**Kick-off: thin fan filter unit for equipment roofs**

Builders of wafer handlers and clean booths need filtered air blown down over the work, from a unit that lies on the machine's roof. Headroom above these machines is short, so ordinary ceiling units don't fit. We want a thin, self-contained fan filter unit, 2,000 a year, at a factory cost under $280 including its share of tooling.

**The host**
- Flat roof with a 505 mm square opening.
- M6 threads in two rows 612 mm apart. Each row has two pairs, centred 232 mm either side of the middle, with 35 mm between the threads of a pair.
- 200 V single phase, 50 or 60 Hz, through a three-pole nylon connector. The host does the switching. Input at most 100 W.

**Size and mass**
- At most 110 mm above the roof and 55 mm below it.
- At most 600 mm wide along the rows, because units stand side by side.
- At most 14 kg, as two people lift it overhead.

**Air**
- Mean outlet speed 0.30 to 0.50 m/s, on both mains frequencies, from new filter to filter change.
- 99.99% of 0.3 micron particles held back, with no leak round the filter.

**Safety and handling**
- A 12 mm test finger must not reach moving parts from the inlet side.
- Someone leaning on the inlet with 200 N must not push anything onto the fan.
- A stray touch of 5 N on the outlet must not reach the filter paper.
- The filter changes as one piece, with a screwdriver, without handling the paper. The unit may come off the host for this.

**Duty**
- Runs without a break, inlet up, in room air at 0 to 40 °C.
- Wiped with alcohol and water. Nothing downstream of the filter may rub or shed.

Processes and suppliers are open.

**Design reasoning**

**What the opening allows**

The opening sets the air first. A filter frame 500 mm square passes the 505 mm opening with 2.5 mm a side. With bars 15 mm wide and lips of 6 mm, the clear outlet is 458 mm square, or 0.21 m². At 0.40 m/s that is 0.084 m³/s, about 5 m³/min. I expect a mini-pleat pack 35 mm deep to need about 123 Pa at filter change on 50 Hz. The air power is then at most 0.084 × 123 = 10 W. A wheel without a scroll wastes more than half of what it gets, so I look for a motor of about 40 W.

**Getting under 110 mm**

The plain layout puts the filter inside the case, all above the roof. Guard and terminal cover take 30 mm, the fan plenum 62, the filter's gasket 5 and the filter 45. That is 142 mm, well over the limit. So the filter becomes a frame of its own, screwed under a shallow case, and it hangs through the opening. The roof then lies 66 mm below the case's inlet face. The unit stands 96 mm above the roof and reaches 46 mm below it.

The fan has the same trouble. The motor is 46 mm tall, 50 with its bearing seat, and the blades are 34. With a flat back plate above the motor, the wheel would sit about 30 mm higher and the unit would stand about 126 mm above the roof. I dome the back plate over the motor instead, so that the blades run round it. The plate's flat ring then clears the motor's bridge by 5 mm, and the blades' staked ends under it by 4.4.

The blades are backward curved. They build pressure without a scroll, and the case serves as the plenum. Eleven of them run from 251 to 325 mm across. At an estimated 1,390 rpm on 50 Hz their tips move at π × 0.325 × 1,390 / 60 = 23.7 m/s. The dynamic pressure is ½ × 1.2 × 23.7² = 337 Pa, so the 123 Pa asks for 0.4 of it, which suits such a wheel.

The inlet plate's bell mouth has a 260 mm bore and reaches 3 mm into the wheel's eye. The clearance is 2.5 mm all round, and 2.3 at the eye's edge, where the bell starts to curve. The wheel is 340 mm across and goes in through a 350 mm hole in the case.

**One speed, two frequencies**

A speed-controlled motor would hold the outlet speed on both mains frequencies. It also brings electronics, and the $280 has to cover a HEPA pack too. I take a plain capacitor-run motor with ball bearings and a thermal protector, rated 85 W input. The price is that 60 Hz drives the wheel at about 1,600 rpm. With blades that leave at 15° to the wheel's rim, I expect 0.53 m/s there through a new filter, over the 0.50 limit. So I lay them flatter, at 12°, which also helps to keep the motor within its rating.

At 15° the air leaves the wheel outward at 0.53 × 0.21 / (π × 0.325 × 0.034) = 3.2 m/s. The tips' 27.2 m/s would give it about 24.5 m/s of whirl, but the blades' lean takes off 3.2 / tan 15° = 11.9 and leaves 12.6. The wheel's pressure follows the whirl, and the filter's follows the flow. At 12° the flow therefore falls to 24.5 / (12.6 + 11.9 × tan 15° / tan 12°) = 0.89 of that at 15°. The eased motor then runs at about 1,640 rpm, which gives back 4%: 0.53 × 0.89 × 1.04 = 0.49 m/s. On 50 Hz I leave such a gain out. The same sum gives 0.43 × 0.89 = 0.38 m/s with a new filter, and 0.35 × 0.91 = 0.32 at filter change.

**Carrying the drive**

The motor sits on a bridge across the open side, a 2 mm galvanised channel 452 mm long. It would shade the pleats behind it, so it has twelve 36 mm windows. The case is 1 mm steel, too soft at its rims for the drive. Two sides therefore get separate 2 mm rim angles, eight times as stiff in bending for the same width. Their legs double the wall, and their tongues take the bridge. I estimate that the drive rings at 53 Hz, twice the wheel's 27.

**No way round the filter**

Air that leaks out of the plenum between the filter's gasket and the host's can reach the clean side through the gap round the frame. So the rims' corners are welded shut, and polyurethane is run into the groove between each rim angle and its wall. The small nuts in the inlet face are blind clinch types, so that no air is lost to the room there. The filter's foam gasket is 9 mm wide and 8 thick. Four standoffs stop the frame 5 mm from the rims, so the squeeze is 3 mm however hard the screws are turned. At about 0.0315 N/mm² the foam pushes back with 16,800 × 0.0315 = 530 N, little enough for 1 mm rims.

The filter's frame is aluminium extrusion, to be anodised but still plain in the model, butted and screwed at the corners. Ribs inside it place the pack, and polyurethane 5 mm deep bonds all four sides. A perforated aluminium screen lies about 4 mm off the pleats.

**Guard, brackets and wiring**

The guard is 1.5 mm steel with 11 mm square holes, and 4.5 mm ones in the middle, over the shaft. It stands 16.5 mm above the shaft's end and 7.5 above the crest of the inlet plate, so a 12 mm finger cannot slip in sideways either.

Four Z brackets, each on one M8 screw, step down to the host's threads. Their webs lie 9 mm from the wall, which stops them turning far. They stand on two sides only, which keeps the other direction at the case's own 530 mm. The feet squeeze the host gasket from 6 to 4 mm.

Line, neutral and capacitor meet on a fused terminal strip under a small cover. Earth has its own screw. The motor's lead is tied to the bridge and a rim angle, clear of the wheel.

**Making 2,000 a year**

Case, rim angles, guard and bridge are punched and folded on general machines, with no tools of their own to pay off. The terminal cover is laser cut and folded. The blades, 22,000 a year, and the brackets, 8,000, earn stamping dies. Inlet plate, back plate and shroud need round forms that folding can't give, so they are drawn from laser-cut blanks with generous radii. The hub is turned. The screen is cluster punched, and the gaskets are die cut. Motor, capacitor, strip, plug, pleat pack and fasteners are bought.

**Order of assembly**

1. Fit the nuts to the case and rim angles, weld, powder coat and pour the seam seals.
2. Fit the grommet, terminal strip and capacitor.
3. Screw the motor to its bridge and the bridge to the rim angles; tie down and wire its lead.
4. Rivet the hub to the back plate, stake in the blades and shroud, balance the wheel, and key it to the shaft.
5. Add the inlet plate, then the guard, the supply lead and the cover.
6. Build the filter round its screen and pack, pot it side by side, and stick on its gasket.
7. Stick on the host gasket, screw on the filter, and add the brackets.

**Check against the brief**

- Cost under $280: not costed. The plain motor, the folded sheet and the wheel without a scroll serve it, but quotes, labour and the tooling's share must be added up before release.
- Host opening and threads: met. The frame is 500 mm, and the feet have 7 mm holes on the given pattern.
- Height: met, 96 mm above the roof and 46 below.
- Width along the rows: met, 530 mm.
- Mass: met, 12.0 kg.
- Supply and input: the motor is rated 85 W at 200 V, 50 or 60 Hz, against the 100 W allowed. What it draws with this wheel on 60 Hz isn't shown yet and must be measured. The lead ends in a three-pole nylon plug.
- Outlet speed: to be tested on both frequencies before release. On 50 Hz I estimate 0.38 m/s new and 0.32 at filter change. On 60 Hz with a new filter I expect 0.49, only just under the 0.50 limit. If either end fails, the blades' angle or the point of filter change must move.
- 99.99% at 0.3 micron: the pack is rated so; the whole unit is to be leak tested. The standoffs are not blind, and only their screws' threads shut them. A leak there would bypass the filter, so blind ones must replace them, with screws to suit.
- Test finger: met, with 11 mm holes and a 7.5 mm side gap.
- 200 N on the guard: to be tested. I estimate 11 mm of sag at 250 N, against 16.5 mm of room over the shaft. By then the guard rests on the inlet plate's crest, and the plate has only 4 mm of its own above the wheel's eye. How far it gives under that load is still to be worked out.
- 5 N on the outlet: to be tested. I expect the screen to take about 10 N before it touches the pleats.
- Filter change: met. The unit is lifted off and four screws come out through holes in the frame.
- Continuous duty at 40 °C: to be tested.
- Wiping and shedding: to be tested. The outer metal is coated or plated, or is to be anodised, and nothing rubs downstream.

One weakness remains. Seated on its gasket, the unit should sway at about 33 Hz, clear of the wheel's 27. Without the gasket I expect 26 Hz, right at running speed on 60 Hz, so it must only be run seated. These are estimates: the seated sway has to be measured, and the brackets stiffened if it comes near 27.

design.py (build123d, millimetres) builds the pieces and their assembly, and ends with product, the parts list, where each made piece names the folder of its shop programs. Its other words: bodies: what moves as one, the first standing still; joins: how the copies of a body hold; joints: a tree, each at 0 in the pose drawn; after: joints that move first; flexible: thin and springy; cables: drawn only; order: each copy with the way it comes from, and how far; show: about six seconds of the product at work; stands: false if it is held, hung or bolted down; mounted: what a wall, door or bench holds; set: formed after fitting; along: threaded on before the wire is fixed; in_place: wound, tied or threaded where it sits; yearly: how many are made in a year; spec: the ratings, loads, sizes and flows of such a product; harnesses: wires and cables with their ends, holds and runs, cut to length. Part 1 of 2:

FILE: design.py
"""Pieces are drawn about the fan's axis, z toward the inlet; z = 0 is the case's inlet face."""
from math import cos, radians, sin, tan

from build123d import *


T = 1  # sheet of case, inlet plate, cover and wheel; every fold's inside radius is one thickness
SEAM, RELIEF = 0.2, 2.4  # gap and relief at the corners of a pan
M3, M4, M4_CLEAR, M4_WIDE = 3, 4, 4.5, 5  # WIDE: where folds or welds lie between the holes
M8, WASHER_T, SPRING_T, TOOTHED_T, PLAIN_T = 8, 1.6, 2, 0.5, 0.8
CLINCH_HOLE, BLIND_THREAD = {M3: 4.2, M4: 5.4}, {M3: 5.3, M4: 7.1}  # blind clinch nuts keep the plenum shut

CASE, CASE_D = 530, 62
RIM, ANGLE_T, ANGLE_H, SEAL_H = 36, 2, 59, 3
ANGLE_L = CASE - 2 * (T + 2 * ANGLE_T + SEAM)
OPENING = 350  # lets the wheel in
TONGUE_L, TONGUE_W = 18, 130  # on the rim angles, for the bridge
NUT_AF, NUT_H, NUT_HOLE = 14, 6.5, 10.5  # DIN 929 M8

BRACKET_T, BRACKET_W, BRACKET_R, BRACKET_HOLE = 2, 50, 4, 9
BOLT_X, BOLT_Y = 249, 232
BRACKET_IN, BRACKET_WEB, BRACKET_OUT = -14, 26, 64  # from the bolt
BRACKET_STEP = 66  # the host's roof lies here, and squeezes its gasket by a third
FOOT_X, FOOT_PITCH, FOOT_HOLE = 57, 35, 7  # ISO 273 coarse clearance for the host's M6 screws

PLATE_R, SCREW_R, MOUTH_R = 200, 195, 130
STEP_R, STEP_W, STEP_H = 185, 4, 8
CREST_H, BELL_R, MOUTH_Z = 22, 8, 10
PLATE_ANGLES = (0, 67.5, 112.5, 180, 247.5, 292.5)
GUARD_ANGLES = (22.5, 157.5, 202.5, 337.5)
NOTCH_ANGLES, NOTCH_W, NOTCH_D = (33, 58, 131), 26, 5  # each has its like opposite
HOOK_HOLE = 4

GUARD_T = 1.5  # 16.5 over the shaft's end; it sags 5 under 100 N, and 11 under 250 N, lying on the mouth's crest
GUARD_W, GUARD_SLANT, GUARD_H, LIP = 348, 163, 28, 8  # SLANT: from the axis to a slanting side
FOLD = 2 * GUARD_T  # outside radius of the guard's folds
MESH, MESH_WEB, FINE = 13, 2, 5  # the middle 2 x FINE cells each way are quartered
MESH_ROWS = (13, 13, 13, 13, 13, 13, 12, 10, 9, 7, 5, 3, 1)  # cells in half a row, from the middle out
LEG_W, LEG_R = 20, 8
SLOT_L, SLOT_PITCH, SLOT_ARC = 20, 40, 50  # ARC: degrees of the fold
LEG_X, LEG_Y = SCREW_R * cos(radians(GUARD_ANGLES[0])), SCREW_R * sin(radians(GUARD_ANGLES[0]))
SLOTS = (4, 3)  # along a slanting fold, and an upright one
SIDE, APEX = GUARD_W / 2 - FOLD, (GUARD_SLANT - FOLD) / cos(radians(30))  # the flat top, inside the folds
SHOULDER = APEX - SIDE * tan(radians(30))
LIP_BACK = SHOULDER - LEG_Y - LEG_W / 2  # the lips end short of the corners
GUARD_TOP = [(SIDE, -SHOULDER), (SIDE, SHOULDER), (0, APEX), (-SIDE, SHOULDER), (-SIDE, -SHOULDER), (0, -APEX)]

COVER_L, COVER_W, COVER_H, COVER_GAP = 95, 64, 30, 2.5
COVER_AT = (-139.5, -169)
COVER_STEPS, STEP_LOW, STEP_HIGH, STEP_RAMP = (37, 27), 9.5, 14.5, 5  # where two walls pass over the inlet plate
TAB_W, TAB_X, TAB_Y = 12, 54.5, 24.8
CABLE_X, CABLE_D = -165, 5.7
BUSH_D, BUSH_HOLE, BUSH_BORE, BUSH_Y = 14, 10, 7, COVER_AT[1] - COVER_W / 2  # grommet in the cover's wall

# The blades are pitched for the outlet speed at 60 Hz, where the wheel runs fastest.
WHEEL_R, WHEEL_Z, BLADE_H, BLADES = 170, -38, 34, 11  # WHEEL_Z: face of the back plate
DOME_TOP, DOME_EDGE, DOME_FOOT, DOME_Z, DOME_CROWN, DOME_ROUNDS = 36, 82, 108, 4, 10, (10, 12, 10)
VENT_D, VENT_R, VENT_TURN = 7, 72, 10  # one to a blade
EYE_R, EYE_Z, EYE_ROUND = MOUTH_R + T + 2.5, 13, 10  # 2.5 clear of the mouth, 3 of overlap
BLADE_R, BLADE_OFF, BLADE_TURN, CHORD = 140, 38, 90, 140  # backward curved: 15 degrees in, 12 out
NOSE_L, NOSE_H = 40, 24  # the leading edge slopes back
LUG_W, LUG_TIP, LUG_PLAY, HEAD_W, HEAD_H = 8, 4, 0.2, 2, 0.6  # staked lugs, tapered to find their slots
LUG_L = T + HEAD_H * HEAD_W / T * 2 * LUG_W / (LUG_W + LUG_TIP)  # before staking
BACK_LUGS, TOP_LUG = (-20, 0, 20), 12  # degrees from the middle of the blade
HUB_D, HUB_T, BOSS_D, BOSS_L = 68, 3, 22, 12
SPIGOT_D, SPIGOT_PLAY, LEAD_IN = 20, 0.15, 0.4
RIVET_D, RIVET_HOLE, RIVET_R, RIVETS = 3, 3.2, 28, 4
SHAFT_D, SEAT_D, KEY, KEY_L, KEY_DEEP, KEYWAY = 15, 10, 3, 10, 1.8, 6.4  # DIN 6885

MOTOR_D, MOTOR_H, EAR_W, EAR_T, EAR_R, THREAD_L, SOCKET = 125, 46, 16, 3, 72, 8, 4
# On the rim angles the drive rings at about twice the wheel's top speed.
BRIDGE_T, BRIDGE_L, BRIDGE_W, BRIDGE_H = 2, 452, 140, 18
BRIDGE_X, BRIDGE_Y = 219, 55
WINDOW, WINDOW_R, WINDOW_XS, WINDOW_Y = 36, 4, (96, 140, 184), 33  # air passes to the pleats behind the bridge
LANCE_L, LANCE_W, LANCE_H = 24, 5, 4  # tie points for the motor's lead
LANCES, WALL_LANCES, WALL_LANCE_Z = (-110, -195), (60, 130), -32  # on the bridge, and on a rim angle

FILTER, FILTER_D, FRAME_W, FRAME_LIP, WALL = 500, 45, 15, 6, 1.5
BACK_RETURN, FRONT_RETURN = 4, 14  # of the stiles
PORT_D, PORT_U, PORT_V, PORT_SLIT, PORT_CLEAR = 2.8, 3, 11, 1.5, 3.8  # for ST3.5 screws, ISO 1478
FIX_X, FIX_U, ACCESS_D, ACCESS_SINK = 225, 7.5, 9, 10.5
BAY = FILTER - 2 * FRAME_W  # inside the frame's webs
OUTLET = BAY - 2 * FRAME_LIP
STANDOFF_D, STANDOFF_L = 7.1, 7  # clinched in the rim angles; the frame stops on them
FILTER_Z = ANGLE_T - CASE_D - STANDOFF_L
HOST_GASKET = (CASE - 2 * T, FILTER + 2, 6)  # outside, inside, thickness
FILTER_GASKET = (OUTLET + 18, OUTLET, 8)  # it runs inside the four screws
SCREEN, SCREEN_T = BAY - 1, 0.8
PERF_D, PERF_PITCH, PERF_ROW, PERF_COLS, PERF_ROWS = 5, 7.5, 6.5, 60, 70
POT_T, PACK, PACK_D, PLEATS, PAPER = 5, BAY - 2, 35, 160, 0.4  # wherever the pack lies, it stands 3 to 5 deep in the resin
RIB_H, GROOVE = 3, PACK_D + 1  # two ribs hold the pack 4 off the screen, which bears a finger's 10 N before it touches

GROMMET_AT, GROMMET_D = (-157.5, -146), 25
GROMMET_HOLE, SKIN_D, SKIN_HOLE, LEAD_D = 20, 15, 3.7, 4.2
STRIP_AT, POLE, STRIP_W, STRIP_H, POLE_Z, POLE_H = (-160, -173), 12, 20, 13, 3.4, 6.4
POLE_W, STRIP_FIX, STRIP_WASHER, TUBE_L, FUSE_W, FUSE_H = 7, 14, 0.4, 16, 7.5, 27
CAP_AT, CAP_L, CAP_W, CAP_H, CAP_EAR, CAP_EAR_T = (-125, -185), 37, 28, 17, 24.5, 2.5
SPADE_W, SPADE_L, SPADE_PITCH, SPADE_X, SPADE_Z = 4.8, 6.5, 9, -9, 13  # its tabs
EARTH_AT, RING_T = (-180.5, -168), 0.8
CLIP_Y, CLIP_REACH, CLIP_T, CLIP_W, CLIP_BORE = -229, 16, 1.2, 10, 5  # it squeezes the lead's sheath
MOUNTS, MOUNT_Y, MOUNT, MOUNT_H = (-96, 57), -254.5, 20, 4.5
PLUG_X, PLUG_L, PLUG_W, PLUG_H = 97, 38, 18, 9
PLUG_Y = (PLUG_W - CASE) / 2
CORD_Z = MOUNT_H + CABLE_D / 2

FRONT, BACK, ABOVE, BELOW, LEFT, RIGHT = [0, -1, 0], [0, 1, 0], [0, 0, 1], [0, 0, -1], [-1, 0, 0], [1, 0, 0]
UP = (Align.CENTER, Align.CENTER, Align.MIN)
DOWN = (Align.CENTER, Align.CENTER, Align.MAX)


def polar(r, angles):
    return [(r * cos(radians(a)), r * sin(radians(a))) for a in angles]


def corners(x, y):
    return [(-x, y), (x, y), (-x, -y), (x, -y)]


PLATE_SCREWS, GUARD_SCREWS = polar(SCREW_R, PLATE_ANGLES), polar(SCREW_R, GUARD_ANGLES)
HOOK_HOLES = polar(SCREW_R, (90, 270))
COVER_SCREWS = [(COVER_AT[0] - s * TAB_X, COVER_AT[1] + s * TAB_Y) for s in (1, -1)]
CAP_SCREW, CLIP_SCREW = (CAP_AT[0] + CAP_EAR, CAP_AT[1]), (CABLE_X + CLIP_REACH, CLIP_Y)
STRIP_SCREWS = [(STRIP_AT[0] + s * STRIP_FIX / 2, STRIP_AT[1]) for s in (-1, 1)]
FACE_NUTS = PLATE_SCREWS + GUARD_SCREWS + COVER_SCREWS + [CAP_SCREW, CLIP_SCREW, EARTH_AT]
BOLTS, BRIDGE_SCREWS = corners(BOLT_X, BOLT_Y), corners(BRIDGE_Y, BRIDGE_X)  # the bridge stands upright
BRIDGE_HOLES, WINDOWS = corners(BRIDGE_X, BRIDGE_Y), [p for x in WINDOW_XS for p in corners(x, WINDOW_Y)]
FILTER_SCREWS = corners(FIX_X, BAY / 2 + FIX_U)
MOTOR_SCREWS = polar(EAR_R, range(45, 360, 90))
RIVET_HOLES = polar(RIVET_R, range(45, 360, 360 // RIVETS))
VENTS = polar(VENT_R, [VENT_TURN + k * 360 / BLADES for k in range(BLADES)])
KEY_PLACE = Pos(SEAT_D / 2 - KEY_DEEP, 0, -BOSS_L / 2) * Rot(Y=90)
BLADE_PLACES = [Rot(Z=k * 360 / BLADES) * Pos(-BLADE_OFF, 0) * Rot(Z=BLADE_TURN) for k in range(BLADES)]
RAIL_PLACES, STILE_PLACES = ([Rot(Z=a) * Pos(BAY / 2, 0) * Rot(X=-90) for a in angles] for angles in ((270, 90), (0, 180)))
PACK_PLACE = Pos(0, 0, -2 * WALL - GROOVE / 2)


def bent(points, t=T, radii=None):
    """Section of formed sheet, from the corners and radii of its middle line."""
    points = [Vector(p) for p in points]
    ways = [(b - a).normalized() for a, b in zip(points, points[1:])]
    with BuildSketch() as section:
        with BuildLine():
            for side in (-t / 2, t / 2):
                skin = [Vector(-way.Y, way.X) * side for way in ways]
                here = Line(points[0], points[0] + skin[0]) @ 1
                for k, r in enumerate(radii or [1.5 * t] * (len(ways) - 1)):
                    setback = r * tan(radians(ways[k].get_angle(ways[k + 1]) / 2))
                    here = Line(here, points[k + 1] - ways[k] * setback + skin[k]) @ 1
                    here = TangentArc(here, points[k + 1] + ways[k + 1] * setback + skin[k + 1], tangent=ways[k]) @ 1
                Polyline(here, points[-1] + skin[-1], points[-1])
        make_face()
    return section.sketch


def wall(length, depth, rim=0):
    """One side of a pan, its outside on x = 0, with reliefs at its folds and a mitred rim if given."""
    with BuildPart() as side:
        with BuildSketch(Plane.XZ):
            add(bent([(-RELIEF, -T / 2), (-T / 2, -T / 2)] + ([(-T / 2, T / 2 - depth), (-rim, T / 2 - depth)] if rim else [(-T / 2, -depth)])))
        extrude(amount=length / 2 - T - SEAM, both=True)
        with Locations([(0, 0, 0), (0, 0, -depth)] if rim else [(0, 0, 0)]), GridLocations(0, length, 1, 2):
            Box(2 * RELIEF, 2 * RELIEF, 2 * RELIEF, mode=Mode.SUBTRACT)
        for s in (-1, 1):
            split(bisect_by=Plane((0, s * (length / 2 - SEAM), 0), z_dir=(1, -s, 0)))
    return side.part


def pan(length, width, depth, rim=0):
    """Four walls folded down from a face at z = 0, corner to corner; the two at its ends may carry a rim."""
    with BuildPart() as folded:
        Box(length - 2 * RELIEF, width - 2 * RELIEF, T, align=DOWN)
        for across, side, angle in ((length, wall(width, depth, rim), 0), (width, wall(length, depth), 90)):
            with PolarLocations(across / 2, 2, angle):
                add(side)
    return folded.part


def foot(width, reach, t=T):
    """A round-ended foot on z = 0, folded out from a wall whose outside is x = 0; its hole lies at reach."""
    with BuildPart() as tab:
        with BuildSketch(Plane.XZ):
            add(bent([(-t / 2, 4 * t), (-t / 2, t / 2), (2 * reach, t / 2)], t))
        extrude(amount=width / 2, both=True)
        fillet(tab.edges().filter_by(Axis.Z).group_by(Axis.X)[-1], width / 2 - 1)
        with Locations((reach, 0)):
            Hole(M4_CLEAR / 2)
    return tab.part


def lanced(sheet, t, places):
    """The sheet with a bridge for a cable tie raised at each place on its face."""
    with BuildPart() as formed:
        add(sheet)
        for z, mode in ((0, Mode.ADD), (-t, Mode.SUBTRACT)):
            with BuildSketch(*[place * Rot(X=90) for place in places]), Locations((0, z + LANCE_H / 2)):
                Trapezoid(LANCE_L + (t + 2 * z) * tan(radians(22.5)), LANCE_H, 45)
            extrude(amount=LANCE_W / 2, both=True, mode=mode)
    return formed.part


def lug_slots(angles):
    with BuildSketch() as slots:
        with Locations([place * Rot(Z=a) * Pos(BLADE_R, 0) for place in BLADE_PLACES for a in angles]):
            Rectangle(T + LUG_PLAY, LUG_W + 4 * LUG_PLAY)
    return slots.sketch


def make_case():
    # the plenum; its corner seams and reliefs are welded shut and dressed, the beads not drawn
    with BuildPart() as case:
        add(pan(CASE, CASE, CASE_D, RIM))
        for d, places in ((OPENING, [(0, 0)]), (NUT_HOLE, BOLTS), (GROMMET_HOLE, [GROMMET_AT]),
                          (CLINCH_HOLE[M4], FACE_NUTS), (CLINCH_HOLE[M3], STRIP_SCREWS)):
            with Locations(places):
                Hole(d / 2, T)
    return case.part


def make_rim_angle():
    # the upper or lower rim, which carries the drive and the filter; its leg doubles the wall
    t = ANGLE_T
    y, z = CASE / 2 - T - t / 2, t / 2 - CASE_D
    with BuildPart() as angle:
        with BuildSketch(Plane.YZ):
            add(bent([(y, ANGLE_H - CASE_D), (y, z), (CASE / 2 - RIM, z)], t))
        extrude(amount=ANGLE_L / 2, both=True)
        for s in (-1, 1):
            split(bisect_by=Plane((0, SEAM, 0), z_dir=(s, 1, 0)))
        with Locations((0, CASE / 2 - RIM - TONGUE_L / 2, z)):
            Box(TONGUE_W, TONGUE_L, t)
        for d, places in ((STANDOFF_D, FILTER_SCREWS), (CLINCH_HOLE[M4], BRIDGE_SCREWS)):
            with Locations(places[:2]):
                Hole(d / 2)
    return lanced(angle.part, t, [Pos(x, y - t / 2, WALL_LANCE_Z) * Rot(X=90) for x in WALL_LANCES])


def make_seam_seal():
    # fills the groove between a rim angle's fold and the wall, and shuts their lap
    r = 2 * ANGLE_T
    with BuildPart() as seal:
        with BuildSketch(Plane.YZ), Locations((CASE / 2 - T - r, -CASE_D)):
            Rectangle(r, SEAL_H, align=(Align.MIN, Align.MIN))
            with Locations((0, r)):
                Circle(r, mode=Mode.SUBTRACT)
        extrude(amount=ANGLE_L / 2, both=True)
    return seal.part


def make_bracket():
    with BuildPart() as bracket:
        top, low = BRACKET_T / 2, BRACKET_T / 2 - BRACKET_STEP
        with BuildSketch(Plane.XZ):
            add(bent([(BRACKET_IN, top), (BRACKET_WEB, top), (BRACKET_WEB, low), (BRACKET_OUT, low)], BRACKET_T))
        extrude(amount=BRACKET_W / 2, both=True)
        ends = bracket.edges().filter_by(Axis.Z).group_by(Axis.X)
        fillet(ends[0] + ends[-1], BRACKET_R)
        Hole(BRACKET_HOLE / 2)
        with Locations((FOOT_X, 0)), GridLocations(0, FOOT_PITCH, 1, 2):
            Hole(FOOT_HOLE / 2)
    return bracket.part


def inlet_section(rim=PLATE_R):
    throat = MOUTH_R + T / 2
    return bent([(rim, T / 2), (STEP_R, T / 2), (STEP_R - STEP_W, STEP_H), (throat, CREST_H), (throat, MOUTH_Z)], radii=(3, 4, BELL_R))


def make_inlet_plate():
    with BuildPart() as plate:
        with BuildSketch(Plane.XZ):
            add(inlet_section())
        revolve()
        with BuildSketch():
            for angle in NOTCH_ANGLES:
                with PolarLocations(PLATE_R - NOTCH_D / 2, 2, angle):
                    Trapezoid(NOTCH_W, NOTCH_D, 35, rotation=90)
        extrude(amount=T, mode=Mode.SUBTRACT)
        with Locations(PLATE_SCREWS + GUARD_SCREWS):
            Hole(M4_CLEAR / 2)
        with Locations(HOOK_HOLES):
            Hole(HOOK_HOLE / 2)
    return plate.part


def make_guard(pierced=True):
    t = GUARD_T
    cells = [(i, j) for j, n in enumerate(MESH_ROWS) for i in range(n) if max(i, j) >= FINE]
    with BuildPart() as guard:
        with BuildSketch(Plane.XY.offset(GUARD_H)):
            outline = Polygon(*GUARD_TOP, align=None)
        extrude(amount=-t)
        for edge in outline.edges():  # a lip on each side, slotted along its fold
            along = edge.tangent_at()
            across = Plane(edge.center() + (0, 0, GUARD_H), x_dir=along.cross(Vector(0, 0, 1)), z_dir=-along)
            with BuildSketch(across):
                add(bent([(-t, -t / 2), (FOLD - t / 2, -t / 2), (FOLD - t / 2, -LIP)], t))
            extrude(amount=edge.length / 2 - LIP_BACK, both=True)
            if pierced:
                with BuildSketch(*[across.offset(place.position.X) for place in GridLocations(SLOT_PITCH, 0, SLOTS[abs(along.X) < 0.1], 1)]):
                    with Locations((0, -FOLD)):
                        Polygon((0, 0), *polar(2 * FOLD, (45 - SLOT_ARC / 2, 45 + SLOT_ARC / 2)), align=None)
                extrude(amount=SLOT_L / 2, both=True, mode=Mode.SUBTRACT)
        with BuildSketch(Plane.YZ.offset(GUARD_W / 2 - t), Plane.YZ.offset(-GUARD_W / 2)):  # legs, arched over the inlet plate
            with Locations((0, GUARD_H - LIP)):
                Rectangle(2 * LEG_Y + LEG_W, GUARD_H - LIP - FOLD, align=(Align.CENTER, Align.MAX))
                RectangleRounded(2 * LEG_Y - LEG_W, 2 * GUARD_H, LEG_R, align=(Align.CENTER, Align.MAX), mode=Mode.SUBTRACT)
        extrude(amount=t)
        with PolarLocations(GUARD_W / 2, 2), GridLocations(0, 2 * LEG_Y, 1, 2):
            add(foot(LEG_W, LEG_X - GUARD_W / 2, t))
        if pierced:
            with Locations([p for i, j in cells for p in corners((i + 0.5) * MESH, (j + 0.5) * MESH)]):
                Box(MESH - MESH_WEB, MESH - MESH_WEB, 3 * GUARD_H, mode=Mode.SUBTRACT)
            with GridLocations(MESH / 2, MESH / 2, 4 * FINE, 4 * FINE):
                Box(MESH / 2 - MESH_WEB, MESH / 2 - MESH_WEB, 3 * GUARD_H, mode=Mode.SUBTRACT)
    return guard.part


def make_cover():
    with BuildPart() as cover:
        add(Pos(0, 0, COVER_H) * pan(COVER_L, COVER_W, COVER_H - COVER_GAP))
        with PolarLocations(COVER_L / 2, 2), Locations((0, -TAB_Y)):
            add(foot(TAB_W, TAB_X - COVER_L / 2))
        walls = (Plane.XZ.offset(-COVER_W / 2), Plane.YZ.offset(COVER_L / 2 - T))
        for plane, end, run in zip(walls, (COVER_L / 2, COVER_W / 2), COVER_STEPS):
            with BuildSketch(plane):
                Polygon((end - run, COVER_GAP), (end, COVER_GAP), (end, STEP_HIGH), (end - run + STEP_RAMP, STEP_LOW), align=None)
            extrude(amount=T, mode=Mode.SUBTRACT)
        with BuildSketch(Plane.XZ.offset(COVER_W / 2)):  # this notch slides over the lead's grommet
            with Locations((CABLE_X - COVER_AT[0], 0)):
                SlotCenterToCenter(BUSH_D, BUSH_HOLE, rotation=90)
        extrude(amount=-T, mode=Mode.SUBTRACT)
    return cover.part


def make_bridge():
    # a channel across the back of the case, with the motor on z = 0
    t, y = BRIDGE_T, (BRIDGE_W - BRIDGE_T) / 2
    with BuildPart() as bridge:
        with BuildSketch(Plane.YZ):
            add(bent([(-y, BRIDGE_H), (-y, -t / 2), (y, -t / 2), (y, BRIDGE_H)], t))
        extrude(amount=BRIDGE_L / 2, both=True)
        with BuildSketch(), Locations(WINDOWS):
            RectangleRounded(WINDOW, WINDOW, WINDOW_R)
        extrude(amount=-t, mode=Mode.SUBTRACT)
        with Locations(MOTOR_SCREWS):
            Hole(M4 / 2)  # for self-clinching studs
        with Locations(BRIDGE_HOLES):
            Hole(M4_WIDE / 2)
    return lanced(bridge.part, t, [Pos(x, 0) for x in LANCES])


def back_plate_section(rim=WHEEL_R):
    top, low = DOME_Z - T / 2, WHEEL_Z - T / 2
    return bent([(0, top), (DOME_TOP, top), (DOME_EDGE, top - DOME_CROWN), (DOME_FOOT, low), (rim, low)], radii=DOME_ROUNDS)


def make_back_plate():
    with BuildPart() as plate:
        with BuildSketch(Plane.XZ):
            add(back_plate_section())
        revolve()
        with BuildSketch(Plane.XY.offset(WHEEL_Z)):
            add(lug_slots(BACK_LUGS))
        extrude(amount=-T, mode=Mode.SUBTRACT)
        Hole(SPIGOT_D / 2)
        with Locations(RIVET_HOLES):
            Hole(RIVET_HOLE / 2)
        with Locations(VENTS):  # air returns through these over the motor
            Hole(VENT_D / 2)
    return plate.part


def shroud_section(rim=WHEEL_R):
    eye, z = EYE_R + T / 2, WHEEL_Z + BLADE_H + T / 2
    return bent([(rim, z), (eye, z), (eye, EYE_Z)], radii=[EYE_ROUND])


def make_shroud():
    with BuildPart() as shroud:
        with BuildSketch(Plane.XZ):
            add(shroud_section())
        revolve()
        with BuildSketch(Plane.XY.offset(WHEEL_Z + BLADE_H)):
            add(lug_slots([TOP_LUG]))
        extrude(amount=T, mode=Mode.SUBTRACT)
    return shroud.part


def blade_outline(staked):
    """A blade as its forming die sees it: along the chord, and up from the back plate."""
    def lug(angle, z, way):
        y, half = BLADE_R * sin(radians(angle)), way * cos(radians(angle)) / 2
        flank = [(LUG_W, 0), (LUG_W, T)] + ([] if staked else [(LUG_TIP, LUG_L)])
        return [(y + s * half * width, z + way * high) for s in (1, -1) for width, high in flank[::s]]

    return [(-CHORD / 2, 0), *[point for angle in BACK_LUGS for point in lug(angle, 0, -1)], (CHORD / 2, 0), (CHORD / 2, BLADE_H),
            *lug(TOP_LUG, BLADE_H, 1), (NOSE_L - CHORD / 2, BLADE_H), (-CHORD / 2, BLADE_H - NOSE_H)]


def make_blade(staked=True):
    """Curved about z. Before staking, each lug is longer by the metal of its head."""
    heads = [(a, -T - HEAD_H / 2) for a in BACK_LUGS] + [(TOP_LUG, BLADE_H + T + HEAD_H / 2)]
    with BuildPart() as blade:
        with BuildSketch(Plane.YZ):
            Polygon(*blade_outline(staked), align=None)
        extrude(amount=2 * BLADE_R)
        Cylinder(BLADE_R + T / 2, 3 * BLADE_H, mode=Mode.INTERSECT, rotation=(0, 0, 180))
        Cylinder(BLADE_R - T / 2, 3 * BLADE_H, mode=Mode.SUBTRACT, rotation=(0, 0, 180))
        if staked:
            with Locations([Rot(Z=a) * Pos(BLADE_R, 0, z) for a, z in heads]):
                Box(HEAD_W, LUG_W, HEAD_H)
    return blade.part


def make_hub():
    """The dome lies on z = 0."""
    with BuildPart() as hub:
        Cylinder(HUB_D / 2, HUB_T, align=DOWN)
        Cylinder(BOSS_D / 2, BOSS_L, align=DOWN)
        Cylinder((SPIGOT_D - SPIGOT_PLAY) / 2, T, align=UP)
        Hole(SEAT_D / 2)
        chamfer(hub.edges().group_by(Axis.Z)[0].sort_by(SortBy.RADIUS)[0], LEAD_IN)
        with Locations((KEYWAY / 2, 0)):
            Box(KEYWAY, KEY, 3 * BOSS_L, mode=Mode.SUBTRACT)
        with Locations(RIVET_HOLES):
            Hole(RIVET_HOLE / 2)
    return hub.part


def frame_section(port):
    """The filter's extrusions: x runs outward from the web's inner face, y from the gasket to the outlet.

    A stile is open, with a screw port. A rail is a closed tube, whose side and ends guide the unit through the host's roof."""
    low = (Align.MIN, Align.MIN)
    with BuildSketch() as section:
        Rectangle(FRAME_W, FILTER_D, align=low)
        offset(amount=-WALL, mode=Mode.SUBTRACT)
        with Locations((-FRAME_LIP, 0), (-FRAME_LIP, FILTER_D - WALL)):
            Rectangle(FRAME_LIP, WALL, align=low)
        with Locations((-RIB_H, WALL), (-RIB_H, 2 * WALL + GROOVE)):
            Rectangle(RIB_H, WALL, align=low)
        if port:
            with Locations((WALL, BACK_RETURN)):
                Rectangle(FRAME_W, FILTER_D - BACK_RETURN - FRONT_RETURN, align=low, mode=Mode.SUBTRACT)
            with Locations((PORT_U, PORT_V)):
                Circle(PORT_D / 2 + WALL)
                Circle(PORT_D / 2, mode=Mode.SUBTRACT)
                Rectangle(PORT_D + WALL, PORT_SLIT, align=(Align.MIN, Align.CENTER), mode=Mode.SUBTRACT)
    return section.sketch


def frame_bar(length, notch, port):
    """A length of the extrusion along z, its lips and ribs cut back at both ends."""
    with BuildPart() as bar:
        with BuildSketch():
            add(frame_section(port))
        extrude(amount=length / 2, both=True)
        with Locations([(-FRAME_LIP / 2, FILTER_D / 2, s * length / 2) for s in (-1, 1)]):
            Box(FRAME_LIP, FILTER_D, 2 * notch, mode=Mode.SUBTRACT)
    return bar.part


def make_filter_stile():
    return frame_bar(BAY, FRAME_LIP, port=True)


def make_filter_rail():
    with BuildPart() as rail:
        add(frame_bar(FILTER, FRAME_W, port=False))
        for s in (-1, 1):
            for x, d in ((0, PORT_CLEAR), (FRAME_W, ACCESS_D)):  # the corner screw goes in through the outer wall
                with Locations((x, PORT_V, s * (BAY / 2 + PORT_U))):
                    Cylinder(d / 2, 2 * WALL, rotation=(0, 90, 0), mode=Mode.SUBTRACT)
            with Locations(Pos(FIX_U, FILTER_D, s * FIX_X) * Rot(X=-90)):
                Hole(M4_WIDE / 2)
                CounterSinkHole(ACCESS_D / 2, ACCESS_SINK / 2, WALL, 90)
    return rail.part


def make_screen():
    with BuildPart() as screen:
        Box(SCREEN, SCREEN, SCREEN_T, align=UP)
        with Locations([(s * PERF_PITCH / 4, s * PERF_ROW / 2) for s in (-1, 1)]):  # staggered rows
            with GridLocations(PERF_PITCH, 2 * PERF_ROW, PERF_COLS, PERF_ROWS // 2):
                Hole(PERF_D / 2, 2 * SCREEN_T)
    return screen.part


def make_pleat_pack():
    step = (PACK - 2 * PAPER) / (2 * PLEATS)
    tip = PACK_D * PAPER / (step + PAPER)  # depth of paper at a fold
    folds = [((k - PLEATS) * step, (PACK_D - tip) * (k % 2 - 0.5)) for k in range(2 * PLEATS + 1)]
    top_left, top_right, low_left, low_right = corners(PACK / 2, PACK_D / 2)  # the end leaves lie flat in the resin
    with BuildPart() as pack:
        with BuildSketch(Plane.XZ):
            Polygon(top_left, low_left, *[(x, z - tip / 2) for x, z in folds],
                    low_right, top_right, *[(x, z + tip / 2) for x, z in folds[::-1]], align=None)
        extrude(amount=PACK / 2, both=True)
    return pack.part


def poured(length, bar, place):
    # one side's resin, in its bar's axes, poured with that side down; it also seals the butt joints and wets the screen's edge
    pack = place.inverse() * PACK_PLACE * make_pleat_pack()
    with BuildPart() as potting:
        with Locations((0, WALL)):
            Box(POT_T, FILTER_D - 2 * WALL - SCREEN_T, length, align=(Align.MAX, Align.MIN, Align.CENTER))
        add([bar, pack], mode=Mode.SUBTRACT)
    return potting.part


def make_potting():
    """Round the open ends of the pleats."""
    return poured(BAY, make_filter_rail(), RAIL_PLACES[0])


def make_side_potting():
    """Round the first or last pleat."""
    return poured(BAY - 2 * POT_T, make_filter_stile(), STILE_PLACES[0])


def gasket(outside, inside, thickness):
    with BuildPart() as foam:
        with BuildSketch():
            RectangleRounded(outside, outside, 1)
            RectangleRounded(inside, inside, 1, mode=Mode.SUBTRACT)
        extrude(amount=thickness)
    return foam.part


def make_filter_gasket():
    return gasket(*FILTER_GASKET)


def make_host_gasket():
    return gasket(*HOST_GASKET)


# Bought parts

def make_motor():
    with BuildPart() as motor:
        Cylinder(MOTOR_D / 2, MOTOR_H, align=UP)
        fillet(motor.edges().sort_by(Axis.Z)[-1], 8)
        Cylinder(19, MOTOR_H + 4, align=UP)  # bearing seat
        with BuildSketch():
            for angle in (45, -45):
                SlotCenterToCenter(2 * EAR_R, EAR_W, rotation=angle)
            with Locations(MOTOR_SCREWS):
                Circle(M4_CLEAR / 2, mode=Mode.SUBTRACT)
        extrude(amount=EAR_T)
        with Locations((0, 0, EAR_T)):
            Cylinder(SHAFT_D / 2 + 0.05, 2 * MOTOR_H, align=UP, mode=Mode.SUBTRACT)
    return motor.part


def make_key():
    with BuildPart() as key:
        with BuildSketch():
            SlotOverall(KEY_L, KEY)
        extrude(amount=KEY)
        chamfer(key.edges().filter_by(Axis.Z, reverse=True), 0.2)
    return key.part


def make_motor_shaft():
    """Drawn from the hub's origin."""
    with BuildPart() as shaft:
        Cylinder(M8 / 2, THREAD_L, align=UP)
        Cylinder(SEAT_D / 2 - 0.01, BOSS_L, align=DOWN)
        with Locations((0, 0, -BOSS_L)):
            Cylinder(SHAFT_D / 2, CASE_D + DOME_Z - T - BOSS_L - EAR_T, align=DOWN)
        with BuildSketch(Plane(KEY_PLACE)):
            SlotOverall(KEY_L, KEY)
        extrude(amount=KEY, mode=Mode.SUBTRACT)
        with BuildSketch(Plane.XY.offset(THREAD_L)):  # a hex key holds the shaft against its nut
            RegularPolygon(SOCKET / 2, 6, major_radius=False)
        extrude(amount=-SOCKET, mode=Mode.SUBTRACT)
    return shaft.part


def make_capacitor():
    with BuildPart() as capacitor:
        Box(CAP_L, CAP_W, CAP_H, align=UP)
        fillet(capacitor.edges().filter_by(Axis.Y), 1)
        with BuildSketch(), Locations((CAP_EAR - 3, 0)):
            RectangleRounded(16, 12, 4)
        extrude(amount=CAP_EAR_T)
        with Locations((CAP_EAR, 0)):
            Hole(2.15)
        with Locations((SPADE_X, CAP_W / 2, SPADE_Z)), GridLocations(SPADE_PITCH, 0, 2, 1):
            Box(SPADE_W, SPADE_L, 0.5, align=(Align.CENTER, Align.MIN, Align.CENTER))
    return capacitor.part


def make_terminal_strip():
    """The middle pole passes through a fuse, whose carrier pulls out upward."""
    with BuildPart() as strip:
        Box(2 * POLE + POLE_W, STRIP_W, POLE_H, align=UP)
        Box(FUSE_W, FUSE_W, FUSE_H - 3, align=UP)
        Box(2, FUSE_W, FUSE_H, align=UP)  # grip of the carrier
        with GridLocations(POLE, 0, 3, 1):
            with GridLocations(0, STRIP_W - 6.2, 1, 2):  # shafts of the clamp screws
                Cylinder(3, STRIP_H, align=UP)
                with Locations((0, 0, STRIP_H)):
                    Hole(2.2, 1.5)
            with Locations((0, 0, POLE_Z)):
                Cylinder(2.2, STRIP_W, rotation=(90, 0, 0), mode=Mode.SUBTRACT)
        with GridLocations(STRIP_FIX, 0, 2, 1):
            Hole(1.7)
    return strip.part


def grommet(outside, hole, bore):
    """The sheet lies under z = 0."""
    with BuildPart() as rubber:
        with Locations((0, 0, 1), (0, 0, -T - 1)):
            Cylinder(outside / 2, 2)
        fillet(rubber.edges().filter_by(GeomType.CIRCLE), 0.8)
        Cylinder(hole / 2, T, align=DOWN)
        Hole(bore / 2)
    return rubber.part


def make_grommet():
    """Its skin is pierced smaller than the motor's lead."""
    with BuildPart() as rubber:
        add(grommet(GROMMET_D, GROMMET_HOLE, SKIN_D))
        add(Pos(0, 0, -T) * ring(SKIN_HOLE, SKIN_D, 2))
    return rubber.part


def make_cable_clip():
    r = CLIP_BORE / 2
    with BuildPart() as clip:
        with BuildSketch(Plane.XZ):
            Rectangle(CLIP_REACH + CLIP_W / 2, 2 * CLIP_T, align=(Align.MIN, Align.MIN))
            with Locations((0, r + CLIP_T)):
                Circle(r + CLIP_T)
                Circle(r, mode=Mode.SUBTRACT)
        extrude(amount=CLIP_W / 2, both=True)
        fillet(clip.edges().filter_by(Axis.Z).group_by(Axis.X)[-1], 4)
        with Locations((CLIP_REACH, 0)):
            Hole(M4_CLEAR / 2)
    return clip.part


def make_tie_mount():
    with BuildPart() as mount:
        with BuildSketch():
            RectangleRounded(MOUNT, MOUNT, 1)
        extrude(amount=2)
        Box(9, 7, MOUNT_H, align=UP)
        with Locations((0, 0, 2)):
            Box(4, MOUNT, 1.5, align=UP, mode=Mode.SUBTRACT)
    return mount.part


def make_plug():
    """The lead enters at x = 0."""
    with BuildPart() as plug:
        with BuildSketch(Plane.YZ):
            Rectangle(PLUG_W - 4, 3)
            with GridLocations(5.5, 0, 3, 1):
                RectangleRounded(4.8, PLUG_H - 2, 1)
        extrude(amount=PLUG_L / 2)
        with BuildSketch(Plane.YZ.offset(PLUG_L / 2)):
            RectangleRounded(PLUG_W, PLUG_H, 1)
        extrude(amount=PLUG_L / 2)
        with BuildSketch(Plane.YZ.offset(PLUG_L)), GridLocations(5.5, 0, 3, 1):  # shrouded pins
            Rectangle(4.5, PLUG_H - 3)
            Circle(1, mode=Mode.SUBTRACT)
        extrude(amount=-12, mode=Mode.SUBTRACT)
        with BuildSketch(Plane.XZ), Locations((PLUG_L - 10, PLUG_H / 2)):  # catch
            Polygon((0, 0), (5, 0), (0, 2), align=None)
        extrude(amount=2, both=True)
    return plug.part


def screw(d, length, head, high, hexagon=False):
    """Cross-recessed, with a pan or hexagon head."""
    with BuildPart() as part:
        with BuildSketch():
            RegularPolygon(head / 2, 6, major_radius=False) if hexagon else Circle(head / 2)
        extrude(amount=high)
        fillet(part.edges().group_by(Axis.Z)[-1], high / (8 if hexagon else 2))
        Cylinder(d / 2, length, align=DOWN)
        with Locations((0, 0, high)), PolarLocations(0, 2, angular_range=180):
            Box(0.55 * head, d / 5, high, mode=Mode.SUBTRACT)
    return part.part


def ring(bore, outside, high, hexagon=False):
    # a washer, standoff or nut; lock washers are drawn as tightened, without their teeth
    with BuildPart() as part:
        with BuildSketch():
            RegularPolygon(outside / 2, 6, major_radius=False) if hexagon else Circle(outside / 2)
        extrude(amount=high)
        Hole(bore / 2)
    return part.part


def make_spring_washer():
    with BuildPart() as washer:
        add(ring(8.1, 14.8, SPRING_T))
        with Locations((6, 0, 1)):
            Box(6, 0.5, 8, rotation=(30, 0, 0), mode=Mode.SUBTRACT)
    return washer.part


def make_weld_nut():
    with BuildPart() as nut:
        add(Pos(0, 0, -NUT_H) * ring(M8, NUT_AF, NUT_H, hexagon=True))
        add(ring(M8, NUT_HOLE - 0.1, 0.8))  # pilot
    return nut.part


def blind_nut(d, flange, length):
    """Self-clinching and closed at its end; z = 0 is the face that it is pressed into."""
    with BuildPart() as nut:
        Cylinder(CLINCH_HOLE[d] / 2, T, align=DOWN)
        Cylinder(flange / 2, 2.5, align=UP)
        Cylinder(0.65 * d, length - T, align=UP)
        with Locations((0, 0, -T)):
            Cylinder(d / 2, BLIND_THREAD[d], align=UP, mode=Mode.SUBTRACT)
    return nut.part


def lock_nut(d, flats, high, overall):
    with BuildPart() as nut:
        add(ring(d, flats, high, hexagon=True))
        add(ring(d, flats - d / 8, overall))  # nylon insert
    return nut.part


def make_rivet():
    with BuildPart() as rivet:
        with Locations((0, 0, 0.9), (0, 0, -T - HUB_T - 0.9)):
            Cylinder(2.6, 1.8)
        rims = rivet.edges().filter_by(GeomType.CIRCLE).sort_by(Axis.Z)
        fillet([rims[0], rims[-1]], 1.7)
        Cylinder(RIVET_D / 2, T + HUB_T, align=DOWN)
    return rivet.part


UNIT = Location((0, 0, CASE / 2), (90, 0, 0))


def on(xy=(0, 0), z=0):
    return UNIT * Pos(*xy, z)


def at(x, y, z):
    return list(on((x, y), z).position)


def copies(name, count):
    return [f"{name}-{k + 1}" for k in range(count)]


def put(names, way, travel=40):
    return {"put": names, "from": way, "travel": travel}


OVER = Rot(X=180)
SEATS = {  # of the M4 screws; a toothed washer locks each one, and on metal bites through the coat to earth the piece
    "Bridge": [on(p, -CASE_D - BRIDGE_T) * OVER for p in BRIDGE_SCREWS],
    "Plate": [on(p, T) for p in PLATE_SCREWS],
    "Guard": [on(p, T + GUARD_T) for p in GUARD_SCREWS],
    "Capacitor": [on(CAP_SCREW, CAP_EAR_T)],
    "Earth": [on(EARTH_AT)],
    "Clip": [on(CLIP_SCREW, 2 * CLIP_T + PLAIN_T)],
    "Cover": [on(p, T) for p in COVER_SCREWS],
    "Filter": [on(p, FILTER_Z - WALL) * OVER for p in FILTER_SCREWS],
}
WASHERS = [(use, seat) for use, seats in SEATS.items() for seat in seats]


def screwed(use, way, travel=40):
    washers = [f"Toothed washer-{k}" for k, (under, _) in enumerate(WASHERS, 1) if under == use]
    return put(washers, way, travel), put(copies(f"{use} screw", len(washers)), way, travel)


def clamps(middle, side):
    """Wire ends in one side of the terminal strip, whose poles are N, L and AUX from the left."""
    mouth = at(STRIP_AT[0] + middle, STRIP_AT[1] + side[2] * TUBE_L / 2, POLE_Z)
    return {"on": "Terminal strip-1", "by": "ferrule", "at": mouth, "out": side, "row": RIGHT, "pitch": POLE}

if __name__ == "__main__":
    m4 = {length: Pos(0, 0, TOOTHED_T) * screw(M4, length, 8, 3.1) for length in (6, 8)}
    toothed, nut, small_nut = ring(4.3, 8, TOOTHED_T), blind_nut(M4, 8, 11.2), blind_nut(M3, 6.4, 9.6)
    stud, motor_nut, standoff = Cylinder(M4 / 2, 12, align=UP), lock_nut(M4, 7, 3.2, 5), ring(M4, STANDOFF_D, STANDOFF_L)
    washer, spring_washer, bolt = ring(8.4, 16, WASHER_T), make_spring_washer(), screw(M8, 16, 13, 5.3, True)
    bracket, weld_nut, blade, rivet = make_bracket(), make_weld_nut(), make_blade(), make_rivet()
    rail, stile, potting, side_potting = make_filter_rail(), make_filter_stile(), make_potting(), make_side_potting()
    rim_angle, seam_seal, mount, corner_screw = make_rim_angle(), make_seam_seal(), make_tie_mount(), screw(3.5, 16, 6.6, 2.9)
    strip_screw, strip_washer = screw(M3, 10, 5.6, 2.4), ring(3.2, 6, STRIP_WASHER)
    HUB, FRAME = on(z=DOME_Z - T), on(z=FILTER_Z)
    assembly = Compound(children=[
        UNIT * make_case(),  # Case-1
        *[UNIT * Rot(Z=a) * rim_angle for a in (0, 180)],  # Rim angle
        *[UNIT * Rot(Z=a) * seam_seal for a in (0, 180)],  # Seam seal
        *[on(p, -T) * weld_nut for p in BOLTS],  # Weld nut
        *[on(p, -T) * OVER * nut for p in FACE_NUTS],  # Face nut
        *[on(p, -T) * OVER * small_nut for p in STRIP_SCREWS],  # Strip nut
        *[on(p, ANGLE_T - CASE_D) * nut for p in BRIDGE_SCREWS],  # Bridge nut
        *[on(p, ANGLE_T - CASE_D) * OVER * standoff for p in FILTER_SCREWS],  # Filter standoff
        on(GROMMET_AT) * make_grommet(),  # Grommet-1
        on(z=-CASE_D) * Rot(Z=90) * make_bridge(),  # Bridge-1
        *[seat * m4[8] for seat in SEATS["Bridge"]],  # Bridge screw
        on(z=-CASE_D) * make_motor(),  # Motor-1
        HUB * make_motor_shaft(),  # Motor shaft-1
        *[on(p, -CASE_D - BRIDGE_T) * stud for p in MOTOR_SCREWS],  # Motor stud
        *[on(p, EAR_T - CASE_D) * motor_nut for p in MOTOR_SCREWS],  # Motor nut
        HUB * KEY_PLACE * make_key(),  # Key-1
        HUB * make_hub(),  # Hub-1
        UNIT * make_back_plate(),  # Impeller back plate-1
        *[on(p, DOME_Z) * rivet for p in RIVET_HOLES],  # Rivet
        *[on(z=WHEEL_Z) * place * blade for place in BLADE_PLACES],  # Impeller blade
        UNIT * make_shroud(),  # Impeller shroud-1
        on(z=DOME_Z) * washer,  # Shaft washer-1
        on(z=DOME_Z + WASHER_T) * ring(M8, 13, 4, hexagon=True),  # Shaft nut, thread lock-1
        UNIT * make_inlet_plate(),  # Inlet plate-1
        *[seat * m4[6] for seat in SEATS["Plate"]],  # Plate screw
        on(z=T) * make_guard(),  # Guard-1
        *[seat * m4[8] for seat in SEATS["Guard"]],  # Guard screw
        on(STRIP_AT) * make_terminal_strip(),  # Terminal strip-1
        *[on(p, POLE_H) * strip_washer for p in STRIP_SCREWS],  # Strip washer
        *[on(p, POLE_H + STRIP_WASHER) * strip_screw for p in STRIP_SCREWS],  # Strip screw
        on(CAP_AT) * make_capacitor(),  # Capacitor-1
        SEATS["Capacitor"][0] * m4[8],  # Capacitor screw-1
        *[seat * toothed for _, seat in WASHERS],  # Toothed washer
        on(EARTH_AT, RING_T) * m4[6],  # Earth screw-1
        on((CABLE_X, CLIP_Y)) * make_cable_clip(),  # Cable clip-1
        on(CLIP_SCREW, 2 * CLIP_T) * ring(4.3, 9, PLAIN_T),  # Clip washer-1
        SEATS["Clip"][0] * m4[8],  # Clip screw-1
        *[on((x, MOUNT_Y)) * mount for x in MOUNTS],  # Tie mount
        on((PLUG_X, PLUG_Y), CORD_Z) * make_plug(),  # Plug-1
        on((CABLE_X, BUSH_Y), BUSH_D / 2) * Rot(X=90) * grommet(BUSH_D, BUSH_HOLE, BUSH_BORE),  # Lead grommet-1
        on(COVER_AT) * make_cover(),  # Cover-1
        *[seat * m4[6] for seat in SEATS["Cover"]],  # Cover screw
        FRAME * make_filter_gasket(),  # Filter gasket-1
        on(z=-CASE_D) * OVER * make_host_gasket(),  # Host gasket-1
        *[FRAME * place * rail for place in RAIL_PLACES],  # Filter rail
        *[FRAME * place * stile for place in STILE_PLACES],  # Filter stile
        *[FRAME * place * Pos(WALL, PORT_V, s * (BAY / 2 + PORT_U)) * Rot(Y=90) * corner_screw for place in RAIL_PLACES for s in (-1, 1)],  # Corner screw
        FRAME * Pos(0, 0, WALL - FILTER_D) * make_screen(),  # Screen-1
        FRAME * PACK_PLACE * make_pleat_pack(),  # Filter pack-1
        *[FRAME * place * potting for place in RAIL_PLACES],  # Potting
        *[FRAME * place * side_potting for place in STILE_PLACES],  # Side potting
        *[seat * m4[8] for seat in SEATS["Filter"]],  # Filter screw
        *[on(p) * Rot(Z=180 * (p[0] < 0)) * bracket for p in BOLTS],  # Bracket
        *[on(p, BRACKET_T) * washer for p in BOLTS],  # Washer
        *[on(p, BRACKET_T + WASHER_T) * spring_washer for p in BOLTS],  # Spring washer
        *[on(p, BRACKET_T + WASHER_T + SPRING_T) * bolt for p in BOLTS],  # Bracket bolt
    ])

IVORY = "#e2ddd0 paint"
MOTOR = "flat capacitor-run fan motor 200 V 50/60 Hz 85 W, 40 W at 1300 rpm, d 125, ball bearings, with thermal protector"
BLADE_NAMES, POTTINGS = copies("Impeller blade", BLADES), copies("Potting", 2) + copies("Side potting", 2)
BARS, SHAFT_NUT = copies("Filter rail", 2) + copies("Filter stile", 2), "Shaft nut, thread lock-1"
INNER_NUTS = copies("Face nut", len(FACE_NUTS)) + copies("Strip nut", 2)
LEAD_Y, LEAD_Z = (face + LANCE_H + LEAD_D / 2 for face in (T + ANGLE_T - CASE / 2, -CASE_D))
CLIP_Z, AMPS = CLIP_T + CLIP_BORE / 2, 0.4

product = {
    "name": "Cleanroom fan filter unit",
    "yearly": 2000,
    "pieces": {
        "Case": {"folder": "case", "material": "steel DC01", "finish": IVORY},
        "Rim angle": {"folder": "rim_angle", "material": "steel DC01", "finish": IVORY},
        "Inlet plate": {"folder": "inlet_plate", "material": "steel DC01", "finish": IVORY},
        "Guard": {"folder": "guard", "material": "steel DC01", "finish": IVORY},
        "Cover": {"folder": "cover", "material": "steel DC01", "finish": IVORY},
        "Bracket": {"folder": "bracket", "material": "steel DC01", "finish": "zinc steel"},
        "Bridge": {"folder": "bridge", "material": "galvanised steel DX51D", "finish": "zinc steel"},
        "Impeller back plate": {"folder": "back_plate", "material": "aluminium 5052-H32", "finish": "aluminium"},
        "Impeller shroud": {"folder": "shroud", "material": "aluminium 5052-H32", "finish": "aluminium"},
        "Impeller blade": {"folder": "blade", "material": "aluminium 5052-H32", "finish": "aluminium", "set": True},
        "Hub": {"folder": "hub", "material": "aluminium 6061-T6", "finish": "aluminium"},
        "Filter rail": {"folder": "filter_rail", "material": "aluminium 6063-T6", "finish": "aluminium"},
        "Filter stile": {"folder": "filter_stile", "material": "aluminium 6063-T6", "finish": "aluminium"},
        "Screen": {"folder": "screen", "material": "aluminium 5052-H32", "finish": IVORY},
        "Potting": {"folder": "potting", "material": "cast polyurethane", "finish": "#e0d596 plastic"},
        "Side potting": {"folder": "side_potting", "material": "cast polyurethane", "finish": "#e0d596 plastic"},
        "Seam seal": {"folder": "seam_seal", "material": "cast polyurethane", "finish": "#e0d596 plastic"},
        "Filter gasket": {"folder": "filter_gasket", "material": "foam", "finish": "black rubber"},
        "Host gasket": {"folder": "host_gasket", "material": "foam", "finish": "black rubber"},
        "Filter pack": {"bought": "HEPA filter media, mini-pleat pack 468 x 468 x 35, 99.99% at 0.3 um", "material": "glass fibre paper", "finish": "white paper", "grams": 450},
        "Motor": {"bought": MOTOR, "material": "steel shells with copper", "finish": "zinc steel", "grams": 2000},
        "Motor shaft": {"bought": MOTOR, "material": "steel", "finish": "steel", "grams": 80,
                        "threads": [{"male": True, "d": M8, "pitch": 1.25, "from": [0, 0, 0], "to": [0, 0, THREAD_L]}]},
        "Key": {"bought": "parallel key DIN6885 A 3 x 3 x 10, steel C45", "material": "steel", "finish": "steel", "grams": 0.66},
        "Capacitor": {"bought": "fan run capacitor 2.5 uF 450 V, 37 x 28 x 17, with two 4.8 tabs for insulated receptacles", "material": "abs filled with film and resin", "finish": "black plastic", "grams": 25},
        "Terminal strip": {"bought": "fused terminal block, 3 poles, 2.5 mm2, 450 V between poles, with a 5 x 20 fuse T 1 A in the live pole", "material": "pa6 with brass", "finish": "white plastic", "grams": 14},
        "Plug": {"bought": "mains plug, 3-pole nylon crimp housing with catch, 300 V 10 A", "material": "pa66", "finish": "white plastic", "grams": 4},
        "Grommet": {"bought": "sealing grommet for a 20 mm hole, 1 mm panel, 4 to 5 mm cable", "material": "rubber", "finish": "black rubber", "grams": 3, "flexible": True},
        "Lead grommet": {"bought": "rubber grommet for a 10 mm hole, 10 x 7, 1 mm panel", "material": "rubber", "finish": "black rubber", "grams": 0.65, "flexible": True},
        "Cable clip": {"bought": "nylon P-clip 5 mm, 10 wide, M4, long leg", "material": "pa6", "finish": "#e6e0c4 plastic", "grams": 0.8, "flexible": True},
        "Tie mount": {"bought": "self-adhesive cable tie mount 20 x 20", "material": "pa66", "finish": "black plastic", "grams": 1},
        "Weld nut": {"bought": "weld nut DIN 929 M8", "material": "mild steel", "finish": "steel", "grams": 6,
                     "threads": [{"male": False, "d": M8, "pitch": 1.25, "from": [0, 0, 0.8], "to": [0, 0, -NUT_H]}]},
        **{f"{use} nut": {"bought": f"blind self-clinching nut M{d}, for sheet from 1 mm", "material": "zinc steel", "finish": "zinc steel", "grams": grams,
                          "threads": [{"male": False, "d": d, "pitch": pitch, "from": [0, 0, -T], "to": [0, 0, BLIND_THREAD[d] - T]}]}
           for uses, d, pitch, grams in ((("Face", "Bridge"), M4, 0.7, 1.7), (("Strip",), M3, 0.5, 1)) for use in uses},
        "Spring washer": {"bought": "spring lock washer M8, DIN 127 B, 8.1 x 14.8 x 2", "material": "zinc steel", "finish": "zinc steel", "grams": 1.6},
        "Toothed washer": {"bought": "toothed lock washer M4, DIN 6798 A", "material": "zinc steel", "finish": "zinc steel", "grams": 0.14},
        "Strip washer": {"bought": "toothed lock washer M3, DIN 6798 A", "material": "zinc steel", "finish": "zinc steel", "grams": 0.06},
        "Bracket bolt": {"bought": "ISO4017 M8x16"},  # its head also has a cross recess
        "Washer": {"bought": "ISO7089 M8"},
        "Shaft washer": {"bought": "ISO7089 M8"},
        "Shaft nut, thread lock": {"bought": "ISO4035 M8"},
        "Clip washer": {"bought": "ISO7089 M4"},
        "Rivet": {"bought": "RIVET 3x4"},  # named by its grip; 3 x 8 before setting
        "Filter standoff": {"bought": f"STANDOFF M4x{STANDOFF_L}"},  # its screw shuts it, with eight turns of thread
        "Motor stud": {"bought": "STUD M4x12"},
        "Motor nut": {"bought": "ISO10511 M4"},
        "Corner screw": {"bought": "TAPPING 3.5x16"},
        "Strip screw": {"bought": "ISO7045 M3x10"},
        **{f"{use} screw": {"bought": "ISO7045 M4x6"} for use in ("Plate", "Earth", "Cover")},
        **{f"{use} screw": {"bought": "ISO7045 M4x8"} for use in ("Bridge", "Guard", "Capacitor", "Clip", "Filter")},
    },
    "bodies": {"frame": ["Case-1"],
               "wheel": ["Motor shaft-1", "Key-1", "Hub-1", "Impeller back plate-1", "Impeller shroud-1", "Shaft washer-1", SHAFT_NUT,
                         *BLADE_NAMES, *copies("Rivet", RIVETS)]},
    "joins": [
        *[[nut, "Case-1", "weld"] for nut in copies("Weld nut", 4)],  # projection welds, made before the rims are folded over them
        # spot welded to the wall, all four rims lying on one table; the mitres are welded shut and ground flat under the gaskets, the beads not drawn
        *[[angle, "Case-1", "weld"] for angle in copies("Rim angle", 2)],
        *[[f"Seam seal-{k}", sheet, "glue"] for k in (1, 2) for sheet in ("Case-1", f"Rim angle-{k}")],
        # clinched, not press fits: the sheet flows into an undercut and a knurl, drawn as a plain shank
        *[[nut, "Case-1", "press"] for nut in INNER_NUTS],
        *[[nut, f"Rim angle-{k // 2 + 1}", "press"] for name in ("Bridge nut", "Filter standoff") for k, nut in enumerate(copies(name, 4))],
        *[[stud, "Bridge-1", "press"] for stud in copies("Motor stud", 4)],
        *[[blade, plate, "stake"] for blade in BLADE_NAMES for plate in ("Impeller back plate-1", "Impeller shroud-1")],
        *[[stuck, "Case-1", "glue"] for stuck in ("Host gasket-1", *copies("Tie mount", 2))],  # self-adhesive
        *[["Filter gasket-1", bar, "glue"] for bar in BARS],  # a new filter brings a new gasket
        *[[resin, "Filter pack-1", "glue"] for resin in POTTINGS],
        *[[resin, bar, "glue"] for resin, bar in zip(POTTINGS, BARS)],
    ],
    "joints": [{"name": "fan", "type": "hinge", "on": "frame", "moves": "wheel", "at": at(0, 0, WHEEL_Z), "axis": BACK}],  # clockwise from the inlet
